Hello,

We make science kits for schools and want to add a wooden hydraulic excavator arm that pupils of ten and over build themselves and then work by hand. It should show how pressure on a liquid moves a load. We plan on 20,000 kits a year.

It needs at least two movements, boom and stick, each with its own hand control. The bucket must scoop dry rice or sand off the table in front of the base and empty it over a rim 80 mm high. It should lift 20 g at full reach with nobody holding the base, and the teeth should reach at least 60 mm beyond the base's front edge. A thumb push of 10 N must be enough to lift that load. Some pupils will push with 40 N while the bucket is caught, and nothing may break. About 30° a second at the boom and 45° at the stick is the right pace. The arm should stay where it is left.

It shares a desk with books and laptops. The base can take up 150 × 100 mm, the arm may stand no more than 280 mm high in any position, and a leak must do no harm. The dry kit should weigh under 130 g, because we post it. There is no mains or battery supply.

Pupils put it together without glue, using at most a small screwdriver, and teachers take it apart for the next class. It will be assessed to EN 71-1.

We have our own woodworking, printing, laser and moulding rooms and a small metal shop. Regular suppliers bring us laboratory ware, fasteners, springs, pressings, rubber goods, extrusions and packaging.

Please send a design we can put into production.

Regards,
Product manager, school kits

**Design reasoning**

**What the thumb has to do**

Two numbers set the mechanism: an easy push of 10 N must lift 20 g, and a rough push of 40 N must break nothing. The liquid is water, since a leak must do no harm, though books and laptops still need shielding from it. For cylinders I take disposable 5 ml syringes, four alike: one drives each joint and one is its hand control. With equal bores the thumb's force passes through one to one, less the drag of two pistons, which I put at 2 N each. An easy push leaves 6 N and a rough one 36 N.

A larger hand syringe would move the arm further for each millimetre of thumb, at the cost of force. A smaller one would add force but run out of stroke. Neither is needed. Using 10 ml syringes throughout would add mass and widen the whole arm, because the barrel sits in its middle. The 5 ml barrel is 13.7 mm across.

**Two joints, and a bucket that needs none**

A third circuit for the bucket means two more syringes, a hose, a mount and pins, some 18 g in all. That takes a 113 g kit to about 131 g, over the limit of 130 g. I fix the bucket to the stick instead. With the boom right up and the stick curled in, the bucket's mouth still faces about 37° above level, so it carries. Swinging the stick out turns the mouth downwards and empties it.

The boom is 112 mm between pivots, and the teeth stand 105 mm from the stick's pivot. At full stretch they are 168 mm from the boom pivot. The base runs 94 mm ahead of that pivot, which leaves 74 mm of reach beyond its edge.

The boom pivot stands 110 mm above the base. At the boom's lowest, 4.5° below level, the stick's pivot is 104 mm above the table and the bucket's farthest point is 111 mm from it, so the bucket gets down. With both tower pins 10 mm higher it would not.

**Where the cylinders push**

The boom's cylinder stands in the tower, on a pin 39 mm up and 7 mm forward, and pushes the boom 76 mm out. It uses 44.8 mm of stroke for 61° of swing. Its lever is 57 mm with the boom down and 25 mm with it up. The stick's cylinder lies over the boom and pushes a 30 mm tail, with a lever of 18 to 30 mm over 41 mm of stroke.

That cylinder's foot could have its own hole in the boom. But its pins are 94.5 mm apart when closed, and with the stick out the tail is just 95 mm from the boom pivot. So the foot shares the boom's pin. This saves a pin and, as a hole in the boom would, leaves the stick's angle to the boom unchanged when the boom lifts.

The nozzle and hose need the space where a pin on the barrel's axis would go. Each cradle is therefore an L with its pin 17 mm to one side. This costs force. With the boom up, only 13 mm of barrel guides the piston, and at a friction of 0.25 the side load takes 27% of the thrust. An easy push then gives 6 / 1.37 = 4.4 N. The payload asks 0.2 N × 160 mm / 25 mm = 1.3 N and the arm itself about 1.5 N, so 2.8 N in all. Worked back to the thumb, that is 2.8 × 1.37 + 4 = 7.8 N.

**One sheet, nested plates**

Every flat piece comes from 3 mm plywood, about 120 cm³ a kit. At 0.65 g/cm³ that is 78 g. A 4 mm sheet would add 26 g and break the mass limit.

The plates nest from the barrel outwards. The cradle has 14 mm between its plates, the boom 21 mm, and the tower and stick 28 mm. That leaves 0.5 mm of play a side between cradle and boom, and between the boom and the tower and stick. The bucket is 45 mm wide inside.

I cut the sheet by laser. A router would round the corners of the 2.9 mm slots and could not enter the 1.4 mm mouth of the rod-eye plates without a very fine cutter. A cutting die would fix the slot widths, while plywood thickness changes from batch to batch. With a laser the slots follow the measured sheet. They are cut 0.1 mm under the tenon both ways, so the joints hold without glue. Tenon ends have 0.5 mm chamfers to start them.

**The rough push**

With the boom down, 36 N × 57 mm gives 2.05 N m. If the bucket is caught 125 mm ahead of the tower's centre, that is 16.4 N there, and 16.4 × (125 − 17.5) = 1.8 N m about the front of the tower's 35 mm foot. The two 20 mm tenons should hold about 2.8 N m, taking 2 MPa of squeeze and a friction of 0.3.

Every class builds the kit afresh, though, and a loosened press fit would let the tower go. So a polypropylene bar, 14 × 8 mm and 28 mm long, lies on the base between the tower's plates as a bracket. A 2.9 × 13 mm screw enters each end through a plate, and two countersunk 2.9 × 9.5 mm screws come up through the base. The bar's middle is 25.5 mm behind the front of the foot. Without any press fit each pair of screws then holds 1,800 / 25.5 = 71 N, or 35 N a screw, and the wood round a sunk head sees less than 1 MPa of shear. The bar is sawn from a bought extrusion and drilled, and the base gets its two countersinks after the laser.

The boom carries 18 N at its tip, 36 mm beyond the push: 650 N mm on 195 mm³, or 3.3 MPa. The stick sees 1.08 N m at its pivot: 1,080 / 143 = 7.5 MPa. Even light plywood should bear about 30 MPa along its face grain. The weakest place is the fork that holds the bucket's roof: 10.2 N at the teeth × 44 mm is 450 N mm. If one 4.45 mm prong a plate took it all, that would be 225 / 9.9 = 23 MPa.

The stick's tail pin is worst loaded, because its rod eye is narrow and its plates are far apart: 18 N × 13.5 mm on 0.785 mm³ is 310 MPa. Soft wire could bend, so the pins are hard-drawn stainless spring steel, good for about 1,000 MPa, 2 mm thick and 45 mm long, cut, chamfered and tumbled. They turn in 2.2 mm holes without bushes.

The boom's middle pin is the exception in length. At 45 mm it would stand 5.5 mm out of its collars and could stab a hand or an eye, so it is 45 − 2 × 5.5 = 34 mm long, flush with them. The price is a second length to stock and sort. A mix-up shows at once: in the tower or the stick the short pin ends level with the plates, and its collars have nothing to grip.

Eighteen identical moulded LDPE collars keep pins and plates in place. At 360,000 a year a mould is the natural choice.

**Water and hoses**

Soft PVC hose, 3 mm inside and 4 mm outside, stretches over the 4 mm Luer cones and needs no clip. The boom's is about 200 mm long and the stick's about 250 mm. Both leave at the back and curve round the far side of the base, no tighter than R25. At 30° a second the boom's piston moves at most 30 mm/s, or 3.7 ml/s. I estimate that the hose and nozzles then take about 0.3 N of thrust.

A rough push makes 38 N / 122 mm² = 3.1 bar, which tries to push each hose end off with about 4 N. I estimate a grip of 13 N or more, still to be tested.

Each circuit holds one stroke of water besides its full hose: 5.45 ml for the boom and 5 ml for the stick. The cylinder's piston bottoms one way and the hand piston the other, so no separate stops are needed. With the boom low, the bucket meets the table or the lower cradle before the stick's travel ends.

**Building from the middle outwards**

Pupils fill and bleed each circuit first, then close the cradle round the barrel's flange and the rod-eye plates round the thumb disc. The inner collars go onto bare pins. The boom and stick plates follow, then the bucket and the tower with its bracket. The base is pressed on last and screwed from below. The bucket has two screws of its own, 2.9 × 13 mm into a plastic sleeve. Refilling means pulling one hand syringe off its hose.

**Check against the brief**

- Base 150 × 100 mm: met, 135 × 85 mm.
- Height 280 mm: met, 244 mm with the boom up and the stick curled.
- Reach 60 mm beyond the base: met, 74 mm, with the teeth level with the boom pivot. Down at the table it is only about 33 mm; if you want 60 mm there too, the arm must grow.
- Mass under 130 g: 113 g dry by estimate, without the leak guard; to be weighed with it.
- Scoop from the table: to be tested. The cheeks touch first and hold the teeth about 1 mm up at best, so a thin layer stays behind. If it is too thick, the cheeks' tips must be cut back.
- 80 mm rim: met. With the boom up, the swinging bucket stays 95 mm clear of the table.
- 20 g at full reach: to be tested, with a weight hung on the teeth. The bucket's mouth then faces about 30° below level, so loose rice has to be carried with the stick curled in. I have to ask you whether a hung weight is enough. I estimate that it takes more than 30 g to tip the arm, even with light plywood. A bucket heaped with sand weighs more and needs a hand on the base.
- 10 N push: 7.8 N by calculation. Piston drag is to be tested.
- 40 N push: the wood sees up to 23 MPa by calculation, against about 30 MPa; the stick's fork, the tower joint, the hose grip and the side load on the pistons are to be tested.
- Pace: the hose allows it; to be tested with pupils.
- Staying put: 4 N of piston drag against 2.8 N; to be tested.
- Harmless leak: not met. Water does pupils no harm, but the 7 ml or so in one circuit can spoil a book or a laptop. Before release the kit needs a guard that keeps drips, and the jet from a hose that slips off, away from both and leaves the table in front of the base clear for the bucket. Its shape has still to be worked out: two of the four hose ends swing with their cylinders, the hand syringes must stay free for the thumbs, and only 130 − 113 = 17 g are left. The model below doesn't have this guard, and that holds up its release.
- Two movements, no supply, no glue, one screwdriver: met.
- Built by pupils, taken apart by teachers: to be tested. The tower's tenons alone take about 2.8 N m / 17.5 mm = 160 N to press home or pull out. If that is too much, their slots must be eased, as the bracket holds the tower.
- Showing how liquid pressure moves a load: met, the water and both pistons are seen through clear barrels and hoses.
- 20,000 kits a year: 24 plywood pieces a kit make 480,000. The laser time has still to be worked out.
- EN 71-1: to be tested. The boom's middle pin is flush with its collars; the other four stand out by 2 mm at most.

Two further points remain. The arm draws back by suction, at most about 12 N, where the loaded arm asks 2.8 N. The bare plywood will swell if left wet, and its press fits will loosen with repeated rebuilding. Before release the wood needs a sealer, chosen together with the slot widths. The tower has its bracket against loosening. The other joints, and the screws' threads in the plastic, need a test over many rebuilds.

design.py (build123d, millimetres) builds the pieces and their assembly, and ends with product, the parts list, where each made piece names the folder of its shop programs. Its other words: bodies: what moves as one, the first standing still; joins: how the copies of a body hold; joints: a tree, each at 0 in the pose drawn; stops: copies that meet at the end of a range; loops: pins that close a linkage; couples: gears, screws, belts and cables; cables: drawn only; order: each copy with the way it comes from, and how far; show: about six seconds of the product at work; slings: cloth or cord fast to two bodies; carries: the load of its use; yearly: how many are made in a year; spec: the ratings, loads, sizes and flows of such a product; drives: what moves each axis; tools: tool points with their payload.

FILE: design.py
import math

from build123d import *


# Plywood and its joints
SHEET = 3  # as each batch measures: mortise widths and tenon lengths follow it; pin holes, syringe slots and the kerf offset don't
GRIP = 0.1  # a mortise is this much smaller than its tenon, both ways
MORTISE_W = SHEET - GRIP
FORK_W = SHEET + 0.1  # slides over the bucket's roof
TENON_LEAD_IN = 0.5
WIDE_TENON = 10
NARROW_TENON = 5
CORNER_R = 3
SIDE_PLAY = 0.5  # between plates that swing past each other

# Pins and collars
PIN_D = 2
PIN_L = 45
SHORT_PIN_L = 34  # the boom's middle pin: flush with its collars
PIN_CHAMFER = 0.3
PIN_HOLE = 2.2
COLLAR_D = 6
COLLAR_L = 3.5
COLLAR_BORE = 2.05  # clears the pin
COLLAR_RING_D = 1.85  # only this ring in the bore grips: about 20 N to push on
COLLAR_RING_L = 0.8
COLLAR_EDGE_R = 0.6
COLLAR_LEAD_IN = 0.3
COLLAR_DRAFT = 1
COLLAR_PLAY = 0.25  # to a plate that turns on the pin: the collar is pushed home against a slip of card

# Syringe, 5 ml: z = 0 is the zero of its scale, the nozzle points to -z
BORE_D = 12.45
BARREL_D = 13.7
CONE_H = 1.8
BARREL_FLOOR = 0.8
NOZZLE_TIP_Z = -12
NOZZLE_D = 4  # Luer slip cone, ISO 80369-7
NOZZLE_TAPER = 0.06
NOZZLE_BORE = 2
BEAD_D = 11.9  # catches the plunger at the mouth
FLANGE_Z = 58
FLANGE_T = 2
FLANGE_W = 16
FLANGE_L = 25
WING_TIP_W = 10.5
WING_R = 3.5
TICK_ML = 0.2
TICKS_PER_ML = 5
SCALE_ML = 5
TICK_W = 0.3
TICK_DEPTH = 0.12
TICK_ARC = 50
LONG_TICK_ARC = 90
PISTON_L = 7
PISTON_LIP_D = 12.5  # as squeezed in the bore
PISTON_LIP_L = 1.5
PISTON_WAIST_D = 11.5
KNOB_D = 8  # the piston snaps over it
KNOB_NECK_D = 5.5
KNOB_Z = (2, 4.5)
PLUNGER_HEAD_D = 12.2
PLUNGER_HEAD_T = 1
RIB_T = 1
RIB_W = 11.6
RIB_NECK_W = 7
RIB_TAPER_L = 14
THUMB_Z = 77
THUMB_D = 14
THUMB_T = 1.8
THUMB_EDGE_R = 0.5  # leads the disc into the clamp's slot

# Hose, soft PVC: it stretches by a third over the Luer cone, and needs no clip
HOSE_D = 4
HOSE_BORE = 3
HOSE_PUSHED_ON = 7.5
HOSE_SQUEEZE = 0.08  # the stretched end is drawn this much under the cone
HOSE_NECK_L = 3  # from the nozzle's tip until it has its own size again
PASSAGE_D = 1.8  # the least that the water needs in nozzles and hose
WATER_LINE_D = 0.3
# The hoses leave the tower at the back and curve round the far side of the base, no tighter than R25: control points of each curve
HOSE_HANDLE = 25  # the first and the last lie this far ahead of the necks
BOOM_HOSE_CONTROLS = [(-66, 10, -15), (-3, 145, 25)]
STICK_HOSE_CONTROLS = [(-114, -18, -24), (-79, 127, 0)]

# Clear widths between the pairs of plates
CRADLE_GAP = 14
BOOM_GAP = CRADLE_GAP + 2 * (SHEET + SIDE_PLAY)
TOWER_GAP = BOOM_GAP + 2 * (SHEET + SIDE_PLAY)
STICK_GAP = TOWER_GAP
BUCKET_GAP = 45

# Base
BASE_L = 135
BASE_W = 85
BASE_R = 10
BASE_BEHIND_TOWER = 41
DECK_Z = SHEET

# Tower: heights above the base
TOWER_H = 120
TOWER_FOOT_W = 35
TOWER_TOP_W = 20
TOWER_TOP_R = 5
TOWER_TENON = 20  # one a plate; at 2 MPa and a friction of 0.3 the two hold 2.8 N m about the tower's front edge, where a full push gives 1.8
BOOM_PIN_H = 110
LIFT_PIN_X = 7
LIFT_PIN_H = 39
CROSS_PLATE_H = 13
CROSS_PLATE_L = 30
# The bracket, a bar on the base between the plates: its screws hold the tower when the press fit has loosened
BRACKET_X = -8
BRACKET_L = 14
BRACKET_H = 8
BASE_SCREWS_AT = (-12, -4)  # in the tower's middle, clear of the tips of the side screws

# Boom: lengths from its pivot
BOOM_L = 112
BOOM_W = 14
BOOM_LIFT_AT = 76
LINK_END = 6  # beyond the end holes of boom and stick; the boom's rear end

# Stick: lengths from its pivot
STICK_W = 12
STICK_TAIL = 30
STICK_TIP = 83
PRONG_R = 1.5
WEB_START = 14
WEB_TENONS_AT = (22.5, 58)
ROOF_START = 71  # where the web widens
ROOF_TENON_AT = 81

# Bucket: in the stick's plane, about the centre of its round back
ROOF_R = 21.5  # to the middle of the sheet, as are the next two
SLAT_R = 20.5
LIP_R = 21.5
BUCKET_CENTRE = (83.5, -ROOF_R)
CHEEK_R = 25
CHEEK_TOP_X = -15
CHEEK_NOSE = (-23.5, 9.5)
CHEEK_NOSE_R = 4.5
CHEEK_HOLLOW_R = 105
CHEEK_TIP_L = 20.5
CHEEK_TIP_R = 0.5
SLAT_ANGLES = (47.5, 2.5)
SLAT_W = 15.4
# The roof bears on the end of the upper slat, which takes the digging moment off the roof's tenons
ROOF_END = BUCKET_CENTRE[0] + ((ROOF_R - SHEET / 2) * math.cos(math.radians(SLAT_ANGLES[0])) - SLAT_W / 2) / math.sin(math.radians(SLAT_ANGLES[0]))
LIP_ANGLE = -28
LIP_HEEL = 2.8
LIP_TENON_AT = 9
LIP_L = 24
TEETH = 10
TOOTH_H = 3.5
TOOTH_LAND = 0.8
SLEEVE_AT = (12.5, 5)
SLEEVE_D = 6
SLEEVE_BORE = 2.3  # pilot for the screws, 0.8 d
SCREW_D = 2.9  # pan-head tapping screw ST2.9
SCREW_L = 13
SCREW_POINT_L = 2.3
SCREW_POINT_D = 0.6
SCREW_HEAD_D = 5.5
SCREW_HEAD_H = 2.4
SCREW_HEAD_R = 1.3
RECESS_L = 3
RECESS_W = 0.7
RECESS_DEPTH = 1.4
SCREW_HOLE = 3.2
SUNK_SCREW_L = 9.5  # countersunk tapping screw ST2.9, 90 degrees
SUNK_THREAD_D = SLEEVE_BORE + GRIP  # as drawn: the crests, 2.9 across, cut their own thread in the bracket
SUNK_HEAD_RIM = 0.4
SUNK_BY = 0.2  # keeps the head off the table
COUNTERSINK_D = SCREW_HEAD_D + 2 * (SUNK_HEAD_RIM + SUNK_BY)

# Cradle and clamp: x along the cylinder, from the pin that each hangs on
CRADLE_OFFSET = 17  # pin to the barrel's axis
CRADLE_W = 14.5
CRADLE_HEAD_AT = 64.5
FOOT_W = 10
FOOT_R = 4
HEEL_R = 2
HEAD_L = 21
HEAD_W = 7.5
HEAD_SLOT_L = 15.5
FLANGE_SLOT_W = 2.2
CROSS_PIECE_AT = 7  # the cross piece in the cradle's foot
CROSS_PIECE_W = 8
CLAMP_HEAD_AT = 9.5
CLAMP_W = 14
CLAMP_END = 6.5
CLAMP_MOUTH = 1.4
CLOSED_L = CRADLE_HEAD_AT - FLANGE_Z + THUMB_Z + CLAMP_HEAD_AT  # from pin to pin along the barrel, with the piston at zero

BOOM_ANGLE = 55.5
STICK_ANGLE = -5
# Each range ends where a piston is home: the cylinder's one way, the hand syringe's the other
BOOM_RANGE = [-60, 1]  # the table stops a hanging bucket sooner
STICK_RANGE = [-75, 12]  # with the boom low, the teeth come to rest on the lower cradle sooner
BOOM_CONTROL_AT = (100, 14)  # finger flange of the hand syringe
BOOM_CONTROL_HEADING = -50
STICK_CONTROL_AT = (53.5, 31.5)
STICK_CONTROL_HEADING = -43.5
STICK_CONTROL_TILT = 4  # it lies on its flange and the base's edge, with its nozzle end down on the table


def polar(radius, angle):
    return Vector(radius, 0).rotate(Axis.Z, angle)


def corners_near(sketch, *points):
    return [sketch.vertices().sort_by_distance(Vector(p))[0] for p in points]


def cut_mortise(tenon, rotation=0):
    Rectangle(tenon - GRIP, MORTISE_W, rotation, mode=Mode.SUBTRACT)


def cut_pin_hole():
    Circle(PIN_HOLE / 2, mode=Mode.SUBTRACT)


def add_span(start, end, width):
    with Locations(((start + end) / 2, 0)):
        Rectangle(end - start, width)


def add_tenons(places, tenon, gap):
    with Locations(*[(x, 0) for x in places]):
        Rectangle(tenon, gap + 2 * SHEET)
    chamfer(vertices(Select.LAST).filter_by(lambda v: abs(v.Y) > (gap + SHEET) / 2), TENON_LEAD_IN)


def make_base():
    with BuildPart() as base:
        with BuildSketch():
            with Locations((BASE_L / 2 - BASE_BEHIND_TOWER, 0)):
                RectangleRounded(BASE_L, BASE_W, BASE_R)
            with GridLocations(0, TOWER_GAP + SHEET, 1, 2):
                cut_mortise(TOWER_TENON)
            with Locations(*[(x, 0) for x in BASE_SCREWS_AT]):
                Circle(SCREW_HOLE / 2, mode=Mode.SUBTRACT)
        extrude(amount=SHEET)
        with Locations(*[(x, 0, 0) for x in BASE_SCREWS_AT]):
            Cone(COUNTERSINK_D / 2, SCREW_D / 2, (COUNTERSINK_D - SCREW_D) / 2, align=(Align.CENTER, Align.CENTER, Align.MIN), mode=Mode.SUBTRACT)
    return base.part


def make_tower_plate():
    with BuildPart() as plate:
        with BuildSketch() as outline:
            Polygon((-TOWER_FOOT_W / 2, 0), (TOWER_FOOT_W / 2, 0), (TOWER_TOP_W / 2, TOWER_H), (-TOWER_TOP_W / 2, TOWER_H), align=None)
            fillet(outline.vertices().group_by(Axis.Y)[-1], TOWER_TOP_R)
            Rectangle(TOWER_TENON, SHEET, align=(Align.CENTER, Align.MAX))
            chamfer(outline.vertices().group_by(Axis.Y)[0], TENON_LEAD_IN)
            with Locations((0, CROSS_PLATE_H)):
                cut_mortise(WIDE_TENON)
            with Locations((0, BOOM_PIN_H), (LIFT_PIN_X, LIFT_PIN_H)):
                cut_pin_hole()
            with Locations((BRACKET_X, BRACKET_H / 2)):
                Circle(SCREW_HOLE / 2, mode=Mode.SUBTRACT)
        extrude(amount=SHEET)
    return plate.part


def make_tower_cross_plate():
    with BuildPart() as plate:
        with BuildSketch():
            Rectangle(CROSS_PLATE_L, TOWER_GAP)
            add_tenons([0], WIDE_TENON, TOWER_GAP)
        extrude(amount=SHEET)
    return plate.part


def make_tower_bracket():
    """A screw enters each end through a tower plate, and two more come up through the base."""
    with BuildPart() as bracket:
        with BuildSketch():
            with Locations((BRACKET_X, 0)):
                Rectangle(BRACKET_L, TOWER_GAP)
            with Locations(*[(x, 0) for x in BASE_SCREWS_AT]):
                Circle(SLEEVE_BORE / 2, mode=Mode.SUBTRACT)
        extrude(amount=BRACKET_H)
        with BuildSketch(Plane.XZ):
            with Locations((BRACKET_X, BRACKET_H / 2)):
                Circle(SLEEVE_BORE / 2)
        extrude(amount=TOWER_GAP, both=True, mode=Mode.SUBTRACT)
    return bracket.part


def make_boom_plate():
    with BuildPart() as plate:
        with BuildSketch() as outline:
            add_span(-LINK_END, BOOM_L + LINK_END, BOOM_W)
            fillet(outline.vertices(), CORNER_R)
            with Locations((0, 0), (BOOM_LIFT_AT, 0), (BOOM_L, 0)):
                cut_pin_hole()
        extrude(amount=SHEET)
    return plate.part


def make_stick_plate():
    with BuildPart() as plate:
        with BuildSketch() as outline:
            add_span(-STICK_TAIL - LINK_END, STICK_TIP, STICK_W)
            fillet(outline.vertices().group_by(Axis.X)[0], CORNER_R)
            fillet(outline.vertices().group_by(Axis.X)[-1], PRONG_R)
            # The fork straddles the bucket's roof
            with Locations((ROOF_START, 0)):
                Rectangle(STICK_TIP - ROOF_START, FORK_W, align=(Align.MIN, Align.CENTER), mode=Mode.SUBTRACT)
            chamfer(corners_near(outline, (STICK_TIP, FORK_W / 2), (STICK_TIP, -FORK_W / 2)), TENON_LEAD_IN)
            with Locations(*[(x, 0) for x in WEB_TENONS_AT]):
                cut_mortise(WIDE_TENON)
            with Locations((0, 0), (-STICK_TAIL, 0)):
                cut_pin_hole()
        extrude(amount=SHEET)
    return plate.part


def make_stick_web():
    """Joins the stick plates; its wide end is the bucket's roof."""
    with BuildPart() as web:
        with BuildSketch():
            add_span(WEB_START, ROOF_START, STICK_GAP)
            add_span(ROOF_START, ROOF_END, BUCKET_GAP)
            add_tenons(WEB_TENONS_AT, WIDE_TENON, STICK_GAP)
            add_tenons([ROOF_TENON_AT], NARROW_TENON, BUCKET_GAP)
        extrude(amount=SHEET)
    return web.part


def make_bucket_cheek():
    top, nose = Vector(CHEEK_TOP_X, CHEEK_R), Vector(CHEEK_NOSE)
    down_the_lip = polar(1, LIP_ANGLE - 90)
    chin = polar(CHEEK_R, LIP_ANGLE)
    tip = chin + down_the_lip * CHEEK_TIP_L
    with BuildPart() as cheek:
        with BuildSketch() as outline:
            with BuildLine():
                Polyline(nose, top, (0, CHEEK_R))
                RadiusArc((0, CHEEK_R), chin, CHEEK_R)
                Line(chin, tip)
                RadiusArc(tip, nose, -CHEEK_HOLLOW_R)
            make_face()
            fillet(corners_near(outline, nose), CHEEK_NOSE_R)
            fillet(corners_near(outline, tip), CHEEK_TIP_R)
            with Locations((ROOF_TENON_AT - BUCKET_CENTRE[0], ROOF_R)):
                cut_mortise(NARROW_TENON)
            for angle in SLAT_ANGLES:
                with Locations(polar(SLAT_R, angle)):
                    cut_mortise(NARROW_TENON, angle - 90)
            with Locations(polar(LIP_R, LIP_ANGLE) + down_the_lip * LIP_TENON_AT):
                cut_mortise(NARROW_TENON, LIP_ANGLE - 90)
            with Locations(SLEEVE_AT):
                Circle(SCREW_HOLE / 2, mode=Mode.SUBTRACT)
        extrude(amount=SHEET)
    return cheek.part


def make_bucket_slat():
    with BuildPart() as slat:
        with BuildSketch():
            Rectangle(SLAT_W, BUCKET_GAP)
            add_tenons([0], NARROW_TENON, BUCKET_GAP)
        extrude(amount=SHEET)
    return slat.part


def make_bucket_lip():
    pitch, root = BUCKET_GAP / TEETH, LIP_L - TOOTH_H
    with BuildPart() as lip:
        with BuildSketch():
            add_span(-LIP_HEEL, root, BUCKET_GAP)
            add_tenons([LIP_TENON_AT], NARROW_TENON, BUCKET_GAP)
            with GridLocations(0, pitch, 1, TEETH):
                Polygon((root, -pitch / 2), (LIP_L, -TOOTH_LAND / 2), (LIP_L, TOOTH_LAND / 2), (root, pitch / 2), align=None)
        extrude(amount=SHEET)
    return lip.part


def make_bucket_sleeve():
    with BuildPart() as sleeve:
        with BuildSketch():
            Circle(SLEEVE_D / 2)
            Circle(SLEEVE_BORE / 2, mode=Mode.SUBTRACT)
        extrude(amount=BUCKET_GAP / 2, both=True)
    return sleeve.part


def make_pan_screw():
    with BuildPart() as screw:
        with BuildSketch(Plane.XZ) as profile:
            Polygon((0, -SCREW_L), (SCREW_POINT_D / 2, -SCREW_L), (SCREW_D / 2, SCREW_POINT_L - SCREW_L), (SCREW_D / 2, 0),
                    (SCREW_HEAD_D / 2, 0), (SCREW_HEAD_D / 2, SCREW_HEAD_H), (0, SCREW_HEAD_H), align=None)
            fillet(corners_near(profile, (SCREW_HEAD_D / 2, SCREW_HEAD_H)), SCREW_HEAD_R)
        revolve(axis=Axis.Z)
        with BuildSketch(Plane.XY.offset(SCREW_HEAD_H)):
            Rectangle(RECESS_L, RECESS_W)
            Rectangle(RECESS_W, RECESS_L)
        extrude(amount=-RECESS_DEPTH, mode=Mode.SUBTRACT)
    return screw.part


def make_countersunk_screw():
    with BuildPart() as screw:
        with BuildSketch(Plane.XZ):
            Polygon((0, -SUNK_SCREW_L), (SCREW_POINT_D / 2, -SUNK_SCREW_L), (SUNK_THREAD_D / 2, SCREW_POINT_L - SUNK_SCREW_L),
                    (SUNK_THREAD_D / 2, -SUNK_HEAD_RIM - (SCREW_HEAD_D - SUNK_THREAD_D) / 2), (SCREW_HEAD_D / 2, -SUNK_HEAD_RIM), (SCREW_HEAD_D / 2, 0), (0, 0), align=None)
        revolve(axis=Axis.Z)
        with BuildSketch(Plane.XY):
            Rectangle(RECESS_L, RECESS_W)
            Rectangle(RECESS_W, RECESS_L)
        extrude(amount=-RECESS_DEPTH, mode=Mode.SUBTRACT)
    return screw.part


def make_cradle_plate():
    """An L: the pin goes through its foot, and the slot in its head takes a wing of the barrel's flange."""
    heel = (-FOOT_W / 2, CRADLE_OFFSET + CRADLE_W / 2)
    with BuildPart() as plate:
        with BuildSketch() as outline:
            with Locations((0, -FOOT_W / 2)):
                Rectangle(FOOT_W, CRADLE_OFFSET + FOOT_W / 2, align=(Align.CENTER, Align.MIN))
            fillet(outline.vertices().group_by(Axis.Y)[0], FOOT_R)
            with Locations(heel):
                Rectangle(CRADLE_HEAD_AT + FOOT_W / 2, CRADLE_W, align=(Align.MIN, Align.MAX))
            fillet(corners_near(outline, heel, (FOOT_W / 2, CRADLE_OFFSET - CRADLE_W / 2)), HEEL_R)
            with Locations((CRADLE_HEAD_AT, CRADLE_OFFSET)):
                SlotOverall(HEAD_L, HEAD_W, rotation=90)
                SlotOverall(HEAD_SLOT_L, FLANGE_SLOT_W, rotation=90, mode=Mode.SUBTRACT)
            with Locations((0, CROSS_PIECE_AT)):
                cut_mortise(NARROW_TENON, 90)
            cut_pin_hole()
        extrude(amount=SHEET)
    return plate.part


def make_cradle_cross_piece():
    with BuildPart() as piece:
        with BuildSketch():
            Rectangle(CROSS_PIECE_W, CRADLE_GAP)
            add_tenons([0], NARROW_TENON, CRADLE_GAP)
        extrude(amount=SHEET)
    return piece.part


def make_clamp_plate():
    """Half of a rod eye: its T-slot takes the plunger's thumb disc and one rib."""
    with BuildPart() as plate:
        with BuildSketch() as outline:
            add_span(-CLAMP_HEAD_AT, CLAMP_END, CLAMP_W)
            fillet(outline.vertices().group_by(Axis.X)[-1], CORNER_R)
            with Locations((-CLAMP_HEAD_AT, 0)):
                SlotOverall(HEAD_L, HEAD_W, rotation=90)
                SlotOverall(HEAD_SLOT_L, THUMB_T - GRIP, rotation=90, mode=Mode.SUBTRACT)
                Rectangle(HEAD_W, CLAMP_MOUTH, align=(Align.MAX, Align.CENTER), mode=Mode.SUBTRACT)
            cut_pin_hole()
        extrude(amount=SHEET)
    return plate.part


def pin_of(length):
    with BuildPart() as pin:
        Cylinder(PIN_D / 2, length)
        chamfer(pin.edges().filter_by(GeomType.CIRCLE), PIN_CHAMFER)
    return pin.part


def make_pin():
    return pin_of(PIN_L)


def make_short_pin():
    return pin_of(SHORT_PIN_L)


def make_collar():
    top_r = COLLAR_D / 2 - COLLAR_L * math.tan(math.radians(COLLAR_DRAFT))
    with BuildPart() as collar:
        with BuildSketch(Plane.XZ) as profile:
            Polygon((COLLAR_BORE / 2, 0), (COLLAR_D / 2, 0), (top_r, COLLAR_L), (COLLAR_BORE / 2, COLLAR_L), align=None)
            fillet(corners_near(profile, (top_r, COLLAR_L)), COLLAR_EDGE_R)
            chamfer(profile.vertices().group_by(Axis.X)[0], COLLAR_LEAD_IN)
            Polygon((COLLAR_BORE / 2, (COLLAR_L + COLLAR_RING_L) / 2 + COLLAR_LEAD_IN), (COLLAR_RING_D / 2, (COLLAR_L + COLLAR_RING_L) / 2),
                    (COLLAR_RING_D / 2, (COLLAR_L - COLLAR_RING_L) / 2), (COLLAR_BORE / 2, (COLLAR_L - COLLAR_RING_L) / 2 - COLLAR_LEAD_IN), align=None)
        revolve(axis=Axis.Z)
    return collar.part


def make_barrel():
    mouth, nozzle_root = FLANGE_Z + FLANGE_T / 2, -CONE_H - BARREL_FLOOR
    root_d = NOZZLE_D + NOZZLE_TAPER * (nozzle_root - NOZZLE_TIP_Z)
    tick_pitch = TICK_ML * 1000 / (math.pi * BORE_D**2 / 4)
    with BuildPart() as barrel:
        with BuildSketch(Plane.XZ):
            Polygon((NOZZLE_BORE / 2, NOZZLE_TIP_Z), (NOZZLE_D / 2, NOZZLE_TIP_Z), (root_d / 2, nozzle_root), (BARREL_D / 2, -BARREL_FLOOR),
                    (BARREL_D / 2, mouth), (BEAD_D / 2, mouth), (BEAD_D / 2, FLANGE_Z), (BORE_D / 2, FLANGE_Z), (BORE_D / 2, 0),
                    (NOZZLE_BORE / 2, -CONE_H), align=None)
        revolve(axis=Axis.Z)
        with BuildSketch(Plane.XY.offset(FLANGE_Z)) as flange:
            Polygon((FLANGE_W / 2, 0), (WING_TIP_W / 2, FLANGE_L / 2), (-WING_TIP_W / 2, FLANGE_L / 2),
                    (-FLANGE_W / 2, 0), (-WING_TIP_W / 2, -FLANGE_L / 2), (WING_TIP_W / 2, -FLANGE_L / 2), align=None)
            fillet(flange.vertices().filter_by(lambda v: abs(v.Y) > 1), WING_R)
            Circle(BARREL_D / 2, mode=Mode.SUBTRACT)
        extrude(amount=FLANGE_T / 2, both=True)
        # The scale: a tick each 0.2 ml, a long one each ml
        for arc, every in ((TICK_ARC, 1), (LONG_TICK_ARC, TICKS_PER_ML)):
            with BuildSketch(Plane.XZ.rotated((0, 0, -arc / 2))):
                with Locations(*[(BARREL_D / 2, k * tick_pitch) for k in range(0, SCALE_ML * TICKS_PER_ML + 1, every)]):
                    Rectangle(2 * TICK_DEPTH, TICK_W)
            revolve(axis=Axis.Z, revolution_arc=arc, mode=Mode.SUBTRACT)
    return barrel.part


def knob_profile():
    nose, back = KNOB_Z
    return [(0, nose), (KNOB_D / 2, nose), (KNOB_D / 2, back), (KNOB_NECK_D / 2, back), (KNOB_NECK_D / 2, PISTON_L)]


def make_piston():
    lip, waist = PISTON_LIP_D / 2, PISTON_WAIST_D / 2
    with BuildPart() as piston:
        with BuildSketch(Plane.XZ):
            Polygon((0, -CONE_H), (NOZZLE_BORE / 2, -CONE_H), (lip, 0), (lip, PISTON_LIP_L), (waist, PISTON_LIP_L + lip - waist),
                    (waist, PISTON_L - PISTON_LIP_L - lip + waist), (lip, PISTON_L - PISTON_LIP_L), (lip, PISTON_L), *knob_profile()[::-1], align=None)
        revolve(axis=Axis.Z)
    return piston.part


def make_plunger():
    head_back, neck = PISTON_L + PLUNGER_HEAD_T, THUMB_Z - HEAD_W / 2
    with BuildPart() as plunger:
        with BuildSketch(Plane.XZ):
            Polygon(*knob_profile(), (PLUNGER_HEAD_D / 2, PISTON_L), (PLUNGER_HEAD_D / 2, head_back), (0, head_back), align=None)
        revolve(axis=Axis.Z)
        # Two crossed ribs, which narrow under the thumb disc
        for plane in (Plane.XZ, Plane.YZ):
            with BuildSketch(plane):
                Polygon((0, head_back), (RIB_W / 2, head_back), (RIB_W / 2, neck - RIB_TAPER_L), (RIB_NECK_W / 2, neck), (RIB_NECK_W / 2, THUMB_Z), (0, THUMB_Z), align=None)
                mirror(about=Plane.YZ)
            extrude(amount=RIB_T / 2, both=True)
        with Locations((0, 0, THUMB_Z)):
            Cylinder(THUMB_D / 2, THUMB_T)
        fillet(plunger.edges().filter_by(GeomType.CIRCLE).group_by(SortBy.RADIUS)[-1], THUMB_EDGE_R)
    return plunger.part


def hose_line(start, controls, end):
    """The hose's centre line, between the necks at the nozzles of two barrels."""
    neck, handle = NOZZLE_TIP_Z - HOSE_NECK_L, NOZZLE_TIP_Z - HOSE_NECK_L - HOSE_HANDLE
    return Edge.make_bezier(point(start, z=neck), point(start, z=handle), *controls, point(end, z=handle), point(end, z=neck))


def hose_between(start, controls, end):
    """A cut length of hose, as it lies, with each end stretched over a nozzle."""
    line = hose_line(start, controls, end)
    on_the_cone = [((NOZZLE_D + NOZZLE_TAPER * z - HOSE_SQUEEZE) / 2, NOZZLE_TIP_Z + z) for z in (0, HOSE_PUSHED_ON)]
    bore = [(HOSE_BORE / 2, NOZZLE_TIP_Z - HOSE_NECK_L), *on_the_cone]
    skin = [(math.sqrt(r**2 + (HOSE_D**2 - HOSE_BORE**2) / 4), z) for r, z in bore]  # the wall thins as it stretches
    with BuildPart() as hose:
        with BuildSketch(Plane(line @ 0, z_dir=line % 0)):
            Circle(HOSE_D / 2)
            Circle(HOSE_BORE / 2, mode=Mode.SUBTRACT)
        sweep(path=line)
        for barrel in (start, end):
            with BuildSketch(Plane(barrel * Plane.XZ.location)):
                Polygon(*skin, *bore[::-1], align=None)
            revolve(axis=Axis(barrel.position, way(barrel, z=1)))
    return hose.part


def make_boom_hose():
    return hose_between(*boom_circuit)


def make_stick_hose():
    return hose_between(*stick_circuit)


def link(at, angle):
    """A link's frame: x along it, y along the pins."""
    return Pos(at) * Rot(0, -angle, 0)


def point(frame, x=0, y=0, z=0):
    return (frame * Pos(x, y, z)).position


def way(frame, x=0, y=0, z=0):
    return point(frame, x, y, z) - frame.position


def cylinder_between(foot, eye):
    """The cradle's frame, the rod eye's frame, and how far the piston stands from zero."""
    span = eye - foot
    angle = math.degrees(math.atan2(span.Z, span.X) - math.asin(CRADLE_OFFSET / span.length))
    return link(foot, angle), link(eye, angle), math.sqrt(span.length**2 - CRADLE_OFFSET**2) - CLOSED_L


def boom_piston_at(turn):
    return cylinder_between(lift_foot_pin, point(link(boom_pin, BOOM_ANGLE + turn), BOOM_LIFT_AT))[2]


def stick_piston_at(turn):
    return cylinder_between(boom_pin, point(link(stick_pin, STICK_ANGLE + turn), -STICK_TAIL))[2]


def pair(gap):
    """Two upright plates, that far apart; the near one first."""
    return [Pos(0, y, 0) * Rot(90, 0, 0) for y in (-gap / 2, gap / 2 + SHEET)]


def outward(at, width):
    """Two places on a pin's axis, that far apart, with z pointing away from the middle."""
    return [Pos(at) * Pos(0, side * width / 2, 0) * Rot(-90 * side, 0, 0) for side in (-1, 1)]


def inward(at, width):
    return [place * Rot(180, 0, 0) for place in outward(at, width)]


def slat_place(angle, radius=SLAT_R):
    return bucket_frame * Rot(0, 90 - angle, 0) * Pos(0, 0, radius) * CENTRED


CENTRED = Pos(0, 0, -SHEET / 2)
ACROSS = Rot(90, 0, 0)
BY_THE_FLANGE = Plane(origin=(-FLANGE_Z, 0, 0), x_dir=(0, 0, 1), z_dir=(1, 0, 0)).location

tower_frame = Pos(0, 0, DECK_Z)
bracket_centre = point(tower_frame, BRACKET_X, 0, BRACKET_H / 2)
lift_foot_pin = point(tower_frame, LIFT_PIN_X, 0, LIFT_PIN_H)
boom_pin = point(tower_frame, 0, 0, BOOM_PIN_H)
boom_frame = link(boom_pin, BOOM_ANGLE)
lift_eye_pin = point(boom_frame, BOOM_LIFT_AT)
stick_pin = point(boom_frame, BOOM_L)
stick_frame = link(stick_pin, STICK_ANGLE)
tail_pin = point(stick_frame, -STICK_TAIL)
bucket_frame = stick_frame * Pos(BUCKET_CENTRE[0], 0, BUCKET_CENTRE[1])
sleeve_centre = point(bucket_frame, SLEEVE_AT[0], 0, SLEEVE_AT[1])
teeth_tip = point(slat_place(LIP_ANGLE, LIP_R), LIP_L, 0, SHEET / 2)
pins = (lift_foot_pin, boom_pin, stick_pin, tail_pin)  # the short one is at lift_eye_pin

lower_cradle, lower_eye, lower_out = cylinder_between(lift_foot_pin, lift_eye_pin)
upper_cradle, upper_eye, upper_out = cylinder_between(boom_pin, tail_pin)

# Syringes 1 and 2 are the boom's and the stick's cylinder, 3 and 4 their hand controls
barrels = [
    lower_cradle * Pos(CRADLE_HEAD_AT, 0, CRADLE_OFFSET) * BY_THE_FLANGE,
    upper_cradle * Pos(CRADLE_HEAD_AT, 0, CRADLE_OFFSET) * BY_THE_FLANGE,
    Pos(*BOOM_CONTROL_AT, DECK_Z + BARREL_D / 2) * Rot(0, 0, BOOM_CONTROL_HEADING) * BY_THE_FLANGE,
    Pos(*STICK_CONTROL_AT, DECK_Z + FLANGE_W / 2) * Rot(0, 0, STICK_CONTROL_HEADING) * Rot(0, -STICK_CONTROL_TILT, 0) * Pos(FLANGE_T / 2, 0, 0) * BY_THE_FLANGE,
]
# Besides its full hose, each circuit holds one stroke of water: 44.8 mm (5.45 ml) and 41 mm (5 ml), which keeps every plunger 5 mm and more from its bead
boom_stroke, stick_stroke = boom_piston_at(BOOM_RANGE[1]), stick_piston_at(STICK_RANGE[0])
strokes = [boom_stroke, stick_stroke] * 2
pistons_out = [lower_out, upper_out, boom_stroke - lower_out, stick_stroke - upper_out]
plungers = [barrel * Pos(0, 0, out) for barrel, out in zip(barrels, pistons_out)]
boom_circuit = (barrels[0], BOOM_HOSE_CONTROLS, barrels[2])
stick_circuit = (barrels[1], STICK_HOSE_CONTROLS, barrels[3])

EYE_WIDTH = RIB_T + 2 * SHEET
end_collars = [
    *outward(lift_foot_pin, TOWER_GAP + 2 * SHEET),
    *outward(boom_pin, TOWER_GAP + 2 * SHEET),
    *outward(lift_eye_pin, BOOM_GAP + 2 * SHEET),
    *outward(stick_pin, STICK_GAP + 2 * (SHEET + COLLAR_PLAY)),
    *outward(tail_pin, STICK_GAP + 2 * SHEET),
]
spacer_collars = [
    *outward(lift_foot_pin, CRADLE_GAP + 2 * (SHEET + COLLAR_PLAY)),  # centre the lower cradle
    *outward(lift_eye_pin, EYE_WIDTH + 2 * COLLAR_PLAY),  # keep the lower clamp shut
    *inward(stick_pin, BOOM_GAP),  # keep the boom plates apart
    *outward(tail_pin, EYE_WIDTH + 2 * COLLAR_PLAY),  # keep the upper clamp shut
]

if __name__ == "__main__":
    tower_plate, boom_plate, stick_plate = make_tower_plate(), make_boom_plate(), make_stick_plate()
    cheek, slat = make_bucket_cheek(), make_bucket_slat()
    screw, sunk_screw = make_pan_screw(), make_countersunk_screw()
    cradle_plate, cross_piece, clamp_plate = make_cradle_plate(), make_cradle_cross_piece(), make_clamp_plate()
    barrel, piston, plunger = make_barrel(), make_piston(), make_plunger()
    pin, collar = make_pin(), make_collar()
    assembly = Compound(children=[
        make_base(),  # Base-1
        *[tower_frame * place * tower_plate for place in pair(TOWER_GAP)],  # Tower plate
        tower_frame * Pos(0, 0, CROSS_PLATE_H) * CENTRED * make_tower_cross_plate(),  # Tower cross plate-1
        tower_frame * make_tower_bracket(),  # Tower bracket-1
        *[boom_frame * place * boom_plate for place in pair(BOOM_GAP)],  # Boom plate
        *[stick_frame * place * stick_plate for place in pair(STICK_GAP)],  # Stick plate
        stick_frame * CENTRED * make_stick_web(),  # Stick web-1
        *[bucket_frame * place * cheek for place in pair(BUCKET_GAP)],  # Bucket cheek
        *[slat_place(angle) * slat for angle in SLAT_ANGLES],  # Bucket slat
        slat_place(LIP_ANGLE, LIP_R) * make_bucket_lip(),  # Bucket lip-1
        Pos(sleeve_centre) * ACROSS * make_bucket_sleeve(),  # Bucket sleeve-1
        *[place * screw for place in outward(sleeve_centre, BUCKET_GAP + 2 * SHEET) + outward(bracket_centre, TOWER_GAP + 2 * SHEET)],  # Pan screw
        *[Pos(x, 0, SUNK_BY) * Rot(180, 0, 0) * sunk_screw for x in BASE_SCREWS_AT],  # Countersunk screw
        *[cradle * place * cradle_plate for cradle in (lower_cradle, upper_cradle) for place in pair(CRADLE_GAP)],  # Cradle plate
        *[cradle * Pos(0, 0, CROSS_PIECE_AT) * Rot(0, 90, 0) * CENTRED * cross_piece for cradle in (lower_cradle, upper_cradle)],  # Cradle cross piece
        *[eye * place * clamp_plate for eye in (lower_eye, upper_eye) for place in pair(RIB_T)],  # Clamp plate
        *[place * barrel for place in barrels],  # Barrel
        *[place * piston for place in plungers],  # Piston
        *[place * plunger for place in plungers],  # Plunger
        make_boom_hose(),  # Boom hose-1
        make_stick_hose(),  # Stick hose-1
        *[Pos(at) * ACROSS * pin for at in pins],  # Pin
        Pos(lift_eye_pin) * ACROSS * make_short_pin(),  # Short pin-1
        *[place * collar for place in end_collars + spacer_collars],  # Collar
    ])

PLYWOOD_PIECES = ("Base", "Tower plate", "Tower cross plate", "Boom plate", "Stick plate", "Stick web", "Bucket cheek", "Bucket slat", "Bucket lip",
                  "Cradle plate", "Cradle cross piece", "Clamp plate")
SYRINGE = "disposable syringe 5 ml, Luer slip (water cylinder)"
NEAR, FAR, UP, DOWN, FRONT = [0, -1, 0], [0, 1, 0], [0, 0, 1], [0, 0, -1], [1, 0, 0]
PITCH_AXIS = NEAR  # a positive turn lifts the link's far end

# Drives: both bores are alike, so a cylinder gives the thumb's force less the drag of two pistons
EASY_PUSH = 10  # N
FIRM_PUSH = 14  # N, 1 bar in the hose; a pull gives no more, as it works by suction
FULL_PUSH = 40  # N, all that a child's thumb gives: the linkage bears it
PISTON_DRAG = 2  # N each, an estimate. It also holds the pose: the empty arm asks 1.5 N of a cylinder at most, the loaded one 2.8
GUIDE_FRICTION = 0.25  # of the piston's lip and the plunger's ribs in the barrel
FULL_BAR = 10 * (FULL_PUSH - PISTON_DRAG) / (math.pi * BORE_D**2 / 4)
BOOM_LEVER = (0.025, 0.057)  # m: the least, with the boom at the top, and the greatest, with it down
STICK_LEVER = (0.018, 0.030)  # m: the least, with the bucket curled, and the greatest
TEETH_RADIUS = (teeth_tip - stick_pin).length / 1000
PAYLOAD_KG = 0.02


def least_torque(push, levers, stroke):
    """With the rod right out. The cradle's offset foot loads the rod sideways, so it rubs at the piston's lip and the barrel's mouth."""
    guide, overhang = FLANGE_Z - stroke, stroke + THUMB_Z + CLAMP_HEAD_AT - FLANGE_Z
    rubbing = GUIDE_FRICTION * CRADLE_OFFSET / (CLOSED_L + stroke) * (1 + 2 * overhang / guide)
    return round((push - 2 * PISTON_DRAG) / (1 + rubbing) * levers[0], 3)


def greatest_torque(levers):
    return round((FULL_PUSH - 2 * PISTON_DRAG) * levers[1], 3)


def copies(name, *numbers):
    return [f"{name}-{n}" for n in numbers]


def put(names, side, travel):
    return {"put": names, "from": side, "travel": travel}


def syringe(n):
    return [f"Barrel-{n}", f"Piston-{n}", f"Plunger-{n}"]


def collars_on(near):
    """A pair of collars, each pushed on over its own end of the pin."""
    return [put(copies("Collar", near), NEAR, 25), put(copies("Collar", near + 1), FAR, 25)]


def cylinder_steps(n, hose, eye_pin):
    """A circuit, filled on the bench, with its cradle and rod eye."""
    near, far = 2 * n - 1, 2 * n
    return [
        # The hose goes onto the bare nozzle. The syringe draws water through it and is emptied, nozzle up, until no bubble is left: piston home, hose full
        {"put": syringe(n)}, put([hose], way(barrels[n - 1], z=-1), 10),
        # The hand syringe is filled, bled nozzle up down to one stroke of water, and pushed into the brimming hose. It then runs the rod out to suit the pins
        put(syringe(n + 2), way(barrels[n + 1], z=1), 10),
        put(copies("Cradle plate", near), NEAR, 15), put(copies("Cradle cross piece", n), FAR, 25), put(copies("Cradle plate", far), FAR, 15),
        put(copies("Clamp plate", near), NEAR, 15), put(copies("Clamp plate", far), FAR, 15),
        put([eye_pin], NEAR, 30), *collars_on(PIN_COLLARS[eye_pin][2])]


def water(n, link_name, circuit):
    """From the piston of cylinder n, along the middle of its hose, to the piston of its hand syringe."""
    line, ram, control = hose_line(*circuit), barrels[n - 1], barrels[n + 1]
    return [[f"{link_name} ram", point(plungers[n - 1], z=-CONE_H), way(ram, z=-1)], [f"{link_name} cradle", line @ 0, line % 0],
            *[["frame", line @ (k / 6), line % (k / 6)] for k in range(1, 7)],
            [f"{link_name} control", point(plungers[n + 1], z=-CONE_H), way(control, z=1)]]


def hose_piece(circuit):
    length = round(hose_line(*circuit).length + 2 * (HOSE_NECK_L + HOSE_PUSHED_ON), -1)
    return {"bought": f"clear soft PVC hose {HOSE_BORE} x {HOSE_D}, {length:.0f} long", "material": "PVC", "finish": "clear", "flexible": True, "tube": HOSE_D}


def slide(name, on, n):
    return {"name": name, "type": "slide", "on": on, "moves": name, "at": plungers[n - 1].position, "axis": way(barrels[n - 1], z=1),
            "range": [-pistons_out[n - 1], strokes[n - 1] - pistons_out[n - 1]], "holds_by": [f"Piston-{n}", f"Barrel-{n}"]}


PIN_COLLARS = {"Pin-1": (1, 2, 11, 12), "Pin-2": (3, 4), "Short pin-1": (5, 6, 13, 14), "Pin-3": (7, 8, 15, 16), "Pin-4": (9, 10, 17, 18)}

product = {
    "name": "Wooden hydraulic excavator arm kit",
    "yearly": 20000,
    "pieces": {
        **{name: {"folder": name.lower().replace(" ", "_"), "material": "plywood", "finish": "plywood"} for name in PLYWOOD_PIECES},
        "Pin": {"folder": "pin", "material": "stainless spring steel 301", "finish": "stainless steel"},
        "Short pin": {"folder": "short_pin", "material": "stainless spring steel 301", "finish": "stainless steel"},
        "Collar": {"folder": "collar", "material": "LDPE", "finish": "#f59a12 plastic"},
        "Bucket sleeve": {"folder": "bucket_sleeve", "material": "PP", "finish": "white plastic"},
        "Tower bracket": {"folder": "tower_bracket", "material": "PP", "finish": "white plastic"},
        "Pan screw": {"bought": f"TAPPING {SCREW_D}x{SCREW_L}", "finish": "blackened steel"},
        "Countersunk screw": {"bought": f"countersunk thread-forming screw {SCREW_D} x {SUNK_SCREW_L}, cross recess", "material": "steel", "finish": "blackened steel", "grams": 0.5},
        "Boom hose": hose_piece(boom_circuit),
        "Stick hose": hose_piece(stick_circuit),
        "Barrel": {"bought": SYRINGE, "material": "PP", "finish": "clear", "grams": 2.1},
        "Plunger": {"bought": SYRINGE, "material": "PP", "finish": "#eeeef0 plastic", "grams": 1.7},
        "Piston": {"bought": SYRINGE, "material": "rubber", "finish": "black rubber", "grams": 0.7},
    },
    "bodies": {
        "frame": ["Base-1"],
        "boom": [*copies("Boom plate", 1, 2), "Short pin-1", "Pin-3", *copies("Collar", *PIN_COLLARS["Short pin-1"], *PIN_COLLARS["Pin-3"])],
        "stick": [*copies("Stick plate", 1, 2), "Stick web-1", *copies("Bucket cheek", 1, 2), *copies("Bucket slat", 1, 2), "Bucket lip-1", "Bucket sleeve-1",
                  *copies("Pan screw", 1, 2), "Pin-4", *copies("Collar", *PIN_COLLARS["Pin-4"])],
        "boom cradle": ["Barrel-1", *copies("Cradle plate", 1, 2), "Cradle cross piece-1"],
        "boom ram": ["Plunger-1", "Piston-1", *copies("Clamp plate", 1, 2)],
        "stick cradle": ["Barrel-2", *copies("Cradle plate", 3, 4), "Cradle cross piece-2"],
        "stick ram": ["Plunger-2", "Piston-2", *copies("Clamp plate", 3, 4)],
        "boom control": ["Plunger-3", "Piston-3"],
        "stick control": ["Plunger-4", "Piston-4"],
    },
    "joins": [
        *[[plate, other, "press"] for plate in copies("Tower plate", 1, 2) for other in ("Base-1", "Tower cross plate-1")],
        *[[plate, "Stick web-1", "press"] for plate in copies("Stick plate", 1, 2)],
        *[[cheek, other, "press"] for cheek in copies("Bucket cheek", 1, 2) for other in ("Stick web-1", *copies("Bucket slat", 1, 2), "Bucket lip-1")],
        *[[f"Cradle plate-{k}", f"Cradle cross piece-{(k + 1) // 2}", "press"] for k in (1, 2, 3, 4)],  # the barrel is shut in between them, by its flange
        *[[f"Clamp plate-{k}", f"Plunger-{(k + 1) // 2}", "press"] for k in (1, 2, 3, 4)],
        *[[f"Collar-{k}", name, "press"] for name, collars in PIN_COLLARS.items() for k in collars],
        *[[screw, "Tower bracket-1", "press"] for screw in copies("Countersunk screw", 1, 2)],  # by their threads
        *[[hose, barrel, "press"] for hose, ends in (("Boom hose-1", (1, 3)), ("Stick hose-1", (2, 4))) for barrel in copies("Barrel", *ends)],
        *[[barrel, "Base-1", "rests"] for barrel in copies("Barrel", 3, 4)],
    ],
    "joints": [
        {"name": "boom", "type": "hinge", "on": "frame", "moves": "boom", "at": boom_pin, "axis": PITCH_AXIS, "range": BOOM_RANGE},
        {"name": "stick", "type": "hinge", "on": "boom", "moves": "stick", "at": stick_pin, "axis": PITCH_AXIS, "range": STICK_RANGE},
        {"name": "boom cradle", "type": "hinge", "on": "frame", "moves": "boom cradle", "at": lift_foot_pin, "axis": PITCH_AXIS},
        # It turns on the boom's own pin
        {"name": "stick cradle", "type": "hinge", "on": "boom", "moves": "stick cradle", "at": boom_pin, "axis": PITCH_AXIS},
        slide("boom ram", "boom cradle", 1),
        slide("stick ram", "stick cradle", 2),
        slide("boom control", "frame", 3),
        slide("stick control", "frame", 4),
    ],
    "stops": [
        {"joint": "boom", "at": BOOM_RANGE[0], "between": ["Piston-1", "Barrel-1"]},
        {"joint": "boom", "at": BOOM_RANGE[1], "between": ["Piston-3", "Barrel-3"]},
        {"joint": "stick", "at": STICK_RANGE[0], "between": ["Piston-4", "Barrel-4"]},
        {"joint": "stick", "at": STICK_RANGE[1], "between": ["Piston-2", "Barrel-2"]},
    ],
    "slings": [["Boom hose-1", "boom cradle", "frame"], ["Stick hose-1", "stick cradle", "frame"]],
    "loops": [
        {"between": ["boom ram", "boom"], "at": lift_eye_pin, "axis": PITCH_AXIS},
        {"between": ["stick ram", "stick"], "at": tail_pin, "axis": PITCH_AXIS},
    ],
    "couples": [
        {"follows": "boom control", "drive": "boom ram", "ratio": -1, "cable": True},
        {"follows": "stick control", "drive": "stick ram", "ratio": -1, "cable": True},
    ],
    # Worked by hand, with no controller
    "drives": [
        {"joint": "boom", "by": ["Barrel-1", "Plunger-1"], "speed": 30,
         "rated": least_torque(EASY_PUSH, BOOM_LEVER, boom_stroke), "peak": least_torque(FIRM_PUSH, BOOM_LEVER, boom_stroke)},
        {"joint": "stick", "by": ["Barrel-2", "Plunger-2"], "speed": 45,
         "rated": least_torque(EASY_PUSH, STICK_LEVER, stick_stroke), "peak": least_torque(FIRM_PUSH, STICK_LEVER, stick_stroke)},
    ],
    "tools": [{"on": "Bucket lip-1", "at": teeth_tip, "payload_kg": PAYLOAD_KG}],
    # No electrics. Two closed water circuits, each fed by a hand syringe at 1 bar in use (12 N on 122 mm2) and 3.1 bar at most:
    # Barrel-3 through Boom hose-1 to Barrel-1, and Barrel-4 through Stick hose-1 to Barrel-2. Letting go stops the arm.
    "cables": [
        {"d": WATER_LINE_D, "finish": "clear", "through": water(1, "boom", boom_circuit)},
        {"d": WATER_LINE_D, "finish": "clear", "through": water(2, "stick", stick_circuit)},
    ],
    # From the middle outward: the inner collars go onto bare pins, and each plate then goes over pins that are already there
    "order": [
        {"group": "boom cylinder", "steps": [*cylinder_steps(1, "Boom hose-1", "Short pin-1"), put(["Pin-1"], NEAR, 40), *collars_on(11)]},
        {"group": "stick cylinder", "steps": [*cylinder_steps(2, "Stick hose-1", "Pin-4"), put(["Pin-2"], NEAR, 40)]},
        {"group": "stick pin", "steps": [{"put": ["Pin-3"]}, *collars_on(15)]},  # their flat faces BOOM_GAP apart
        {"put": ["Boom plate-1"]},
        put(["@stick cylinder"], FAR, 15),
        put(["@boom cylinder"], FAR, 15),
        put(["@stick pin"], FAR, 15),
        put(["Boom plate-2"], FAR, 15),
        *collars_on(5),
        {"group": "stick side", "steps": [{"put": ["Stick web-1"]}, put(["Stick plate-1"], NEAR, 20)]},
        put(["@stick side"], NEAR, 50),
        put(["Stick plate-2"], FAR, 20),
        *collars_on(7),
        *collars_on(9),
        {"group": "bucket side", "steps": [
            {"put": ["Bucket cheek-1"]}, put(["Bucket slat-1"], FAR, 10), put(["Bucket slat-2"], FAR, 10), put(["Bucket lip-1"], FAR, 10),
            put(["Bucket sleeve-1"], FAR, 55), put(["Pan screw-1"], NEAR, 20)]},
        put(["@bucket side"], NEAR, 55),
        put(["Bucket cheek-2"], FAR, 10),
        put(["Pan screw-2"], FAR, 20),
        {"group": "tower side", "steps": [
            {"put": ["Tower plate-1"]}, put(["Tower cross plate-1"], FAR, 10), put(["Tower bracket-1"], FAR, 35), put(["Pan screw-3"], NEAR, 20)]},
        put(["@tower side"], NEAR, 40),
        put(["Tower plate-2"], FAR, 10),
        put(["Pan screw-4"], FAR, 20),
        *collars_on(1),
        *collars_on(3),
        put(["Base-1"], DOWN, 10),
        put(copies("Countersunk screw", 1, 2), DOWN, 15),
    ],
    "show": [
        {"move": {"boom": -52, "stick": 11}, "seconds": 1.7},
        {"move": {"boom": -44, "stick": 2}, "seconds": 0.7},
        {"move": {"boom": -42, "stick": -45}, "seconds": 1.1},
        {"move": {"boom": 0, "stick": -62}, "seconds": 1.4},
        {"move": {"boom": 0, "stick": 0}, "seconds": 1.3},
    ],
    "carries": [{"on": ["Bucket lip-1"], "newtons": PAYLOAD_KG * 9.81}],
    "spec": {
        "grams": 113,
        "loads": [
            {"joint": "boom", "newton_metres": greatest_torque(BOOM_LEVER)},
            {"joint": "stick", "newton_metres": greatest_torque(STICK_LEVER)},
            {"on": "Bucket lip-1", "newtons": greatest_torque(STICK_LEVER) / TEETH_RADIUS, "way": way(slat_place(LIP_ANGLE, LIP_R), x=-1), "at": teeth_tip},
        ],
        # From each hand syringe, through its hose, into its cylinder
        "flows": [{"of": "water", "bar": round(FULL_BAR, 1), "in": point(control, z=-CONE_H), "out": point(cylinder, z=-CONE_H), "bore": PASSAGE_D}
                  for cylinder, _, control in (boom_circuit, stick_circuit)],
    },
}
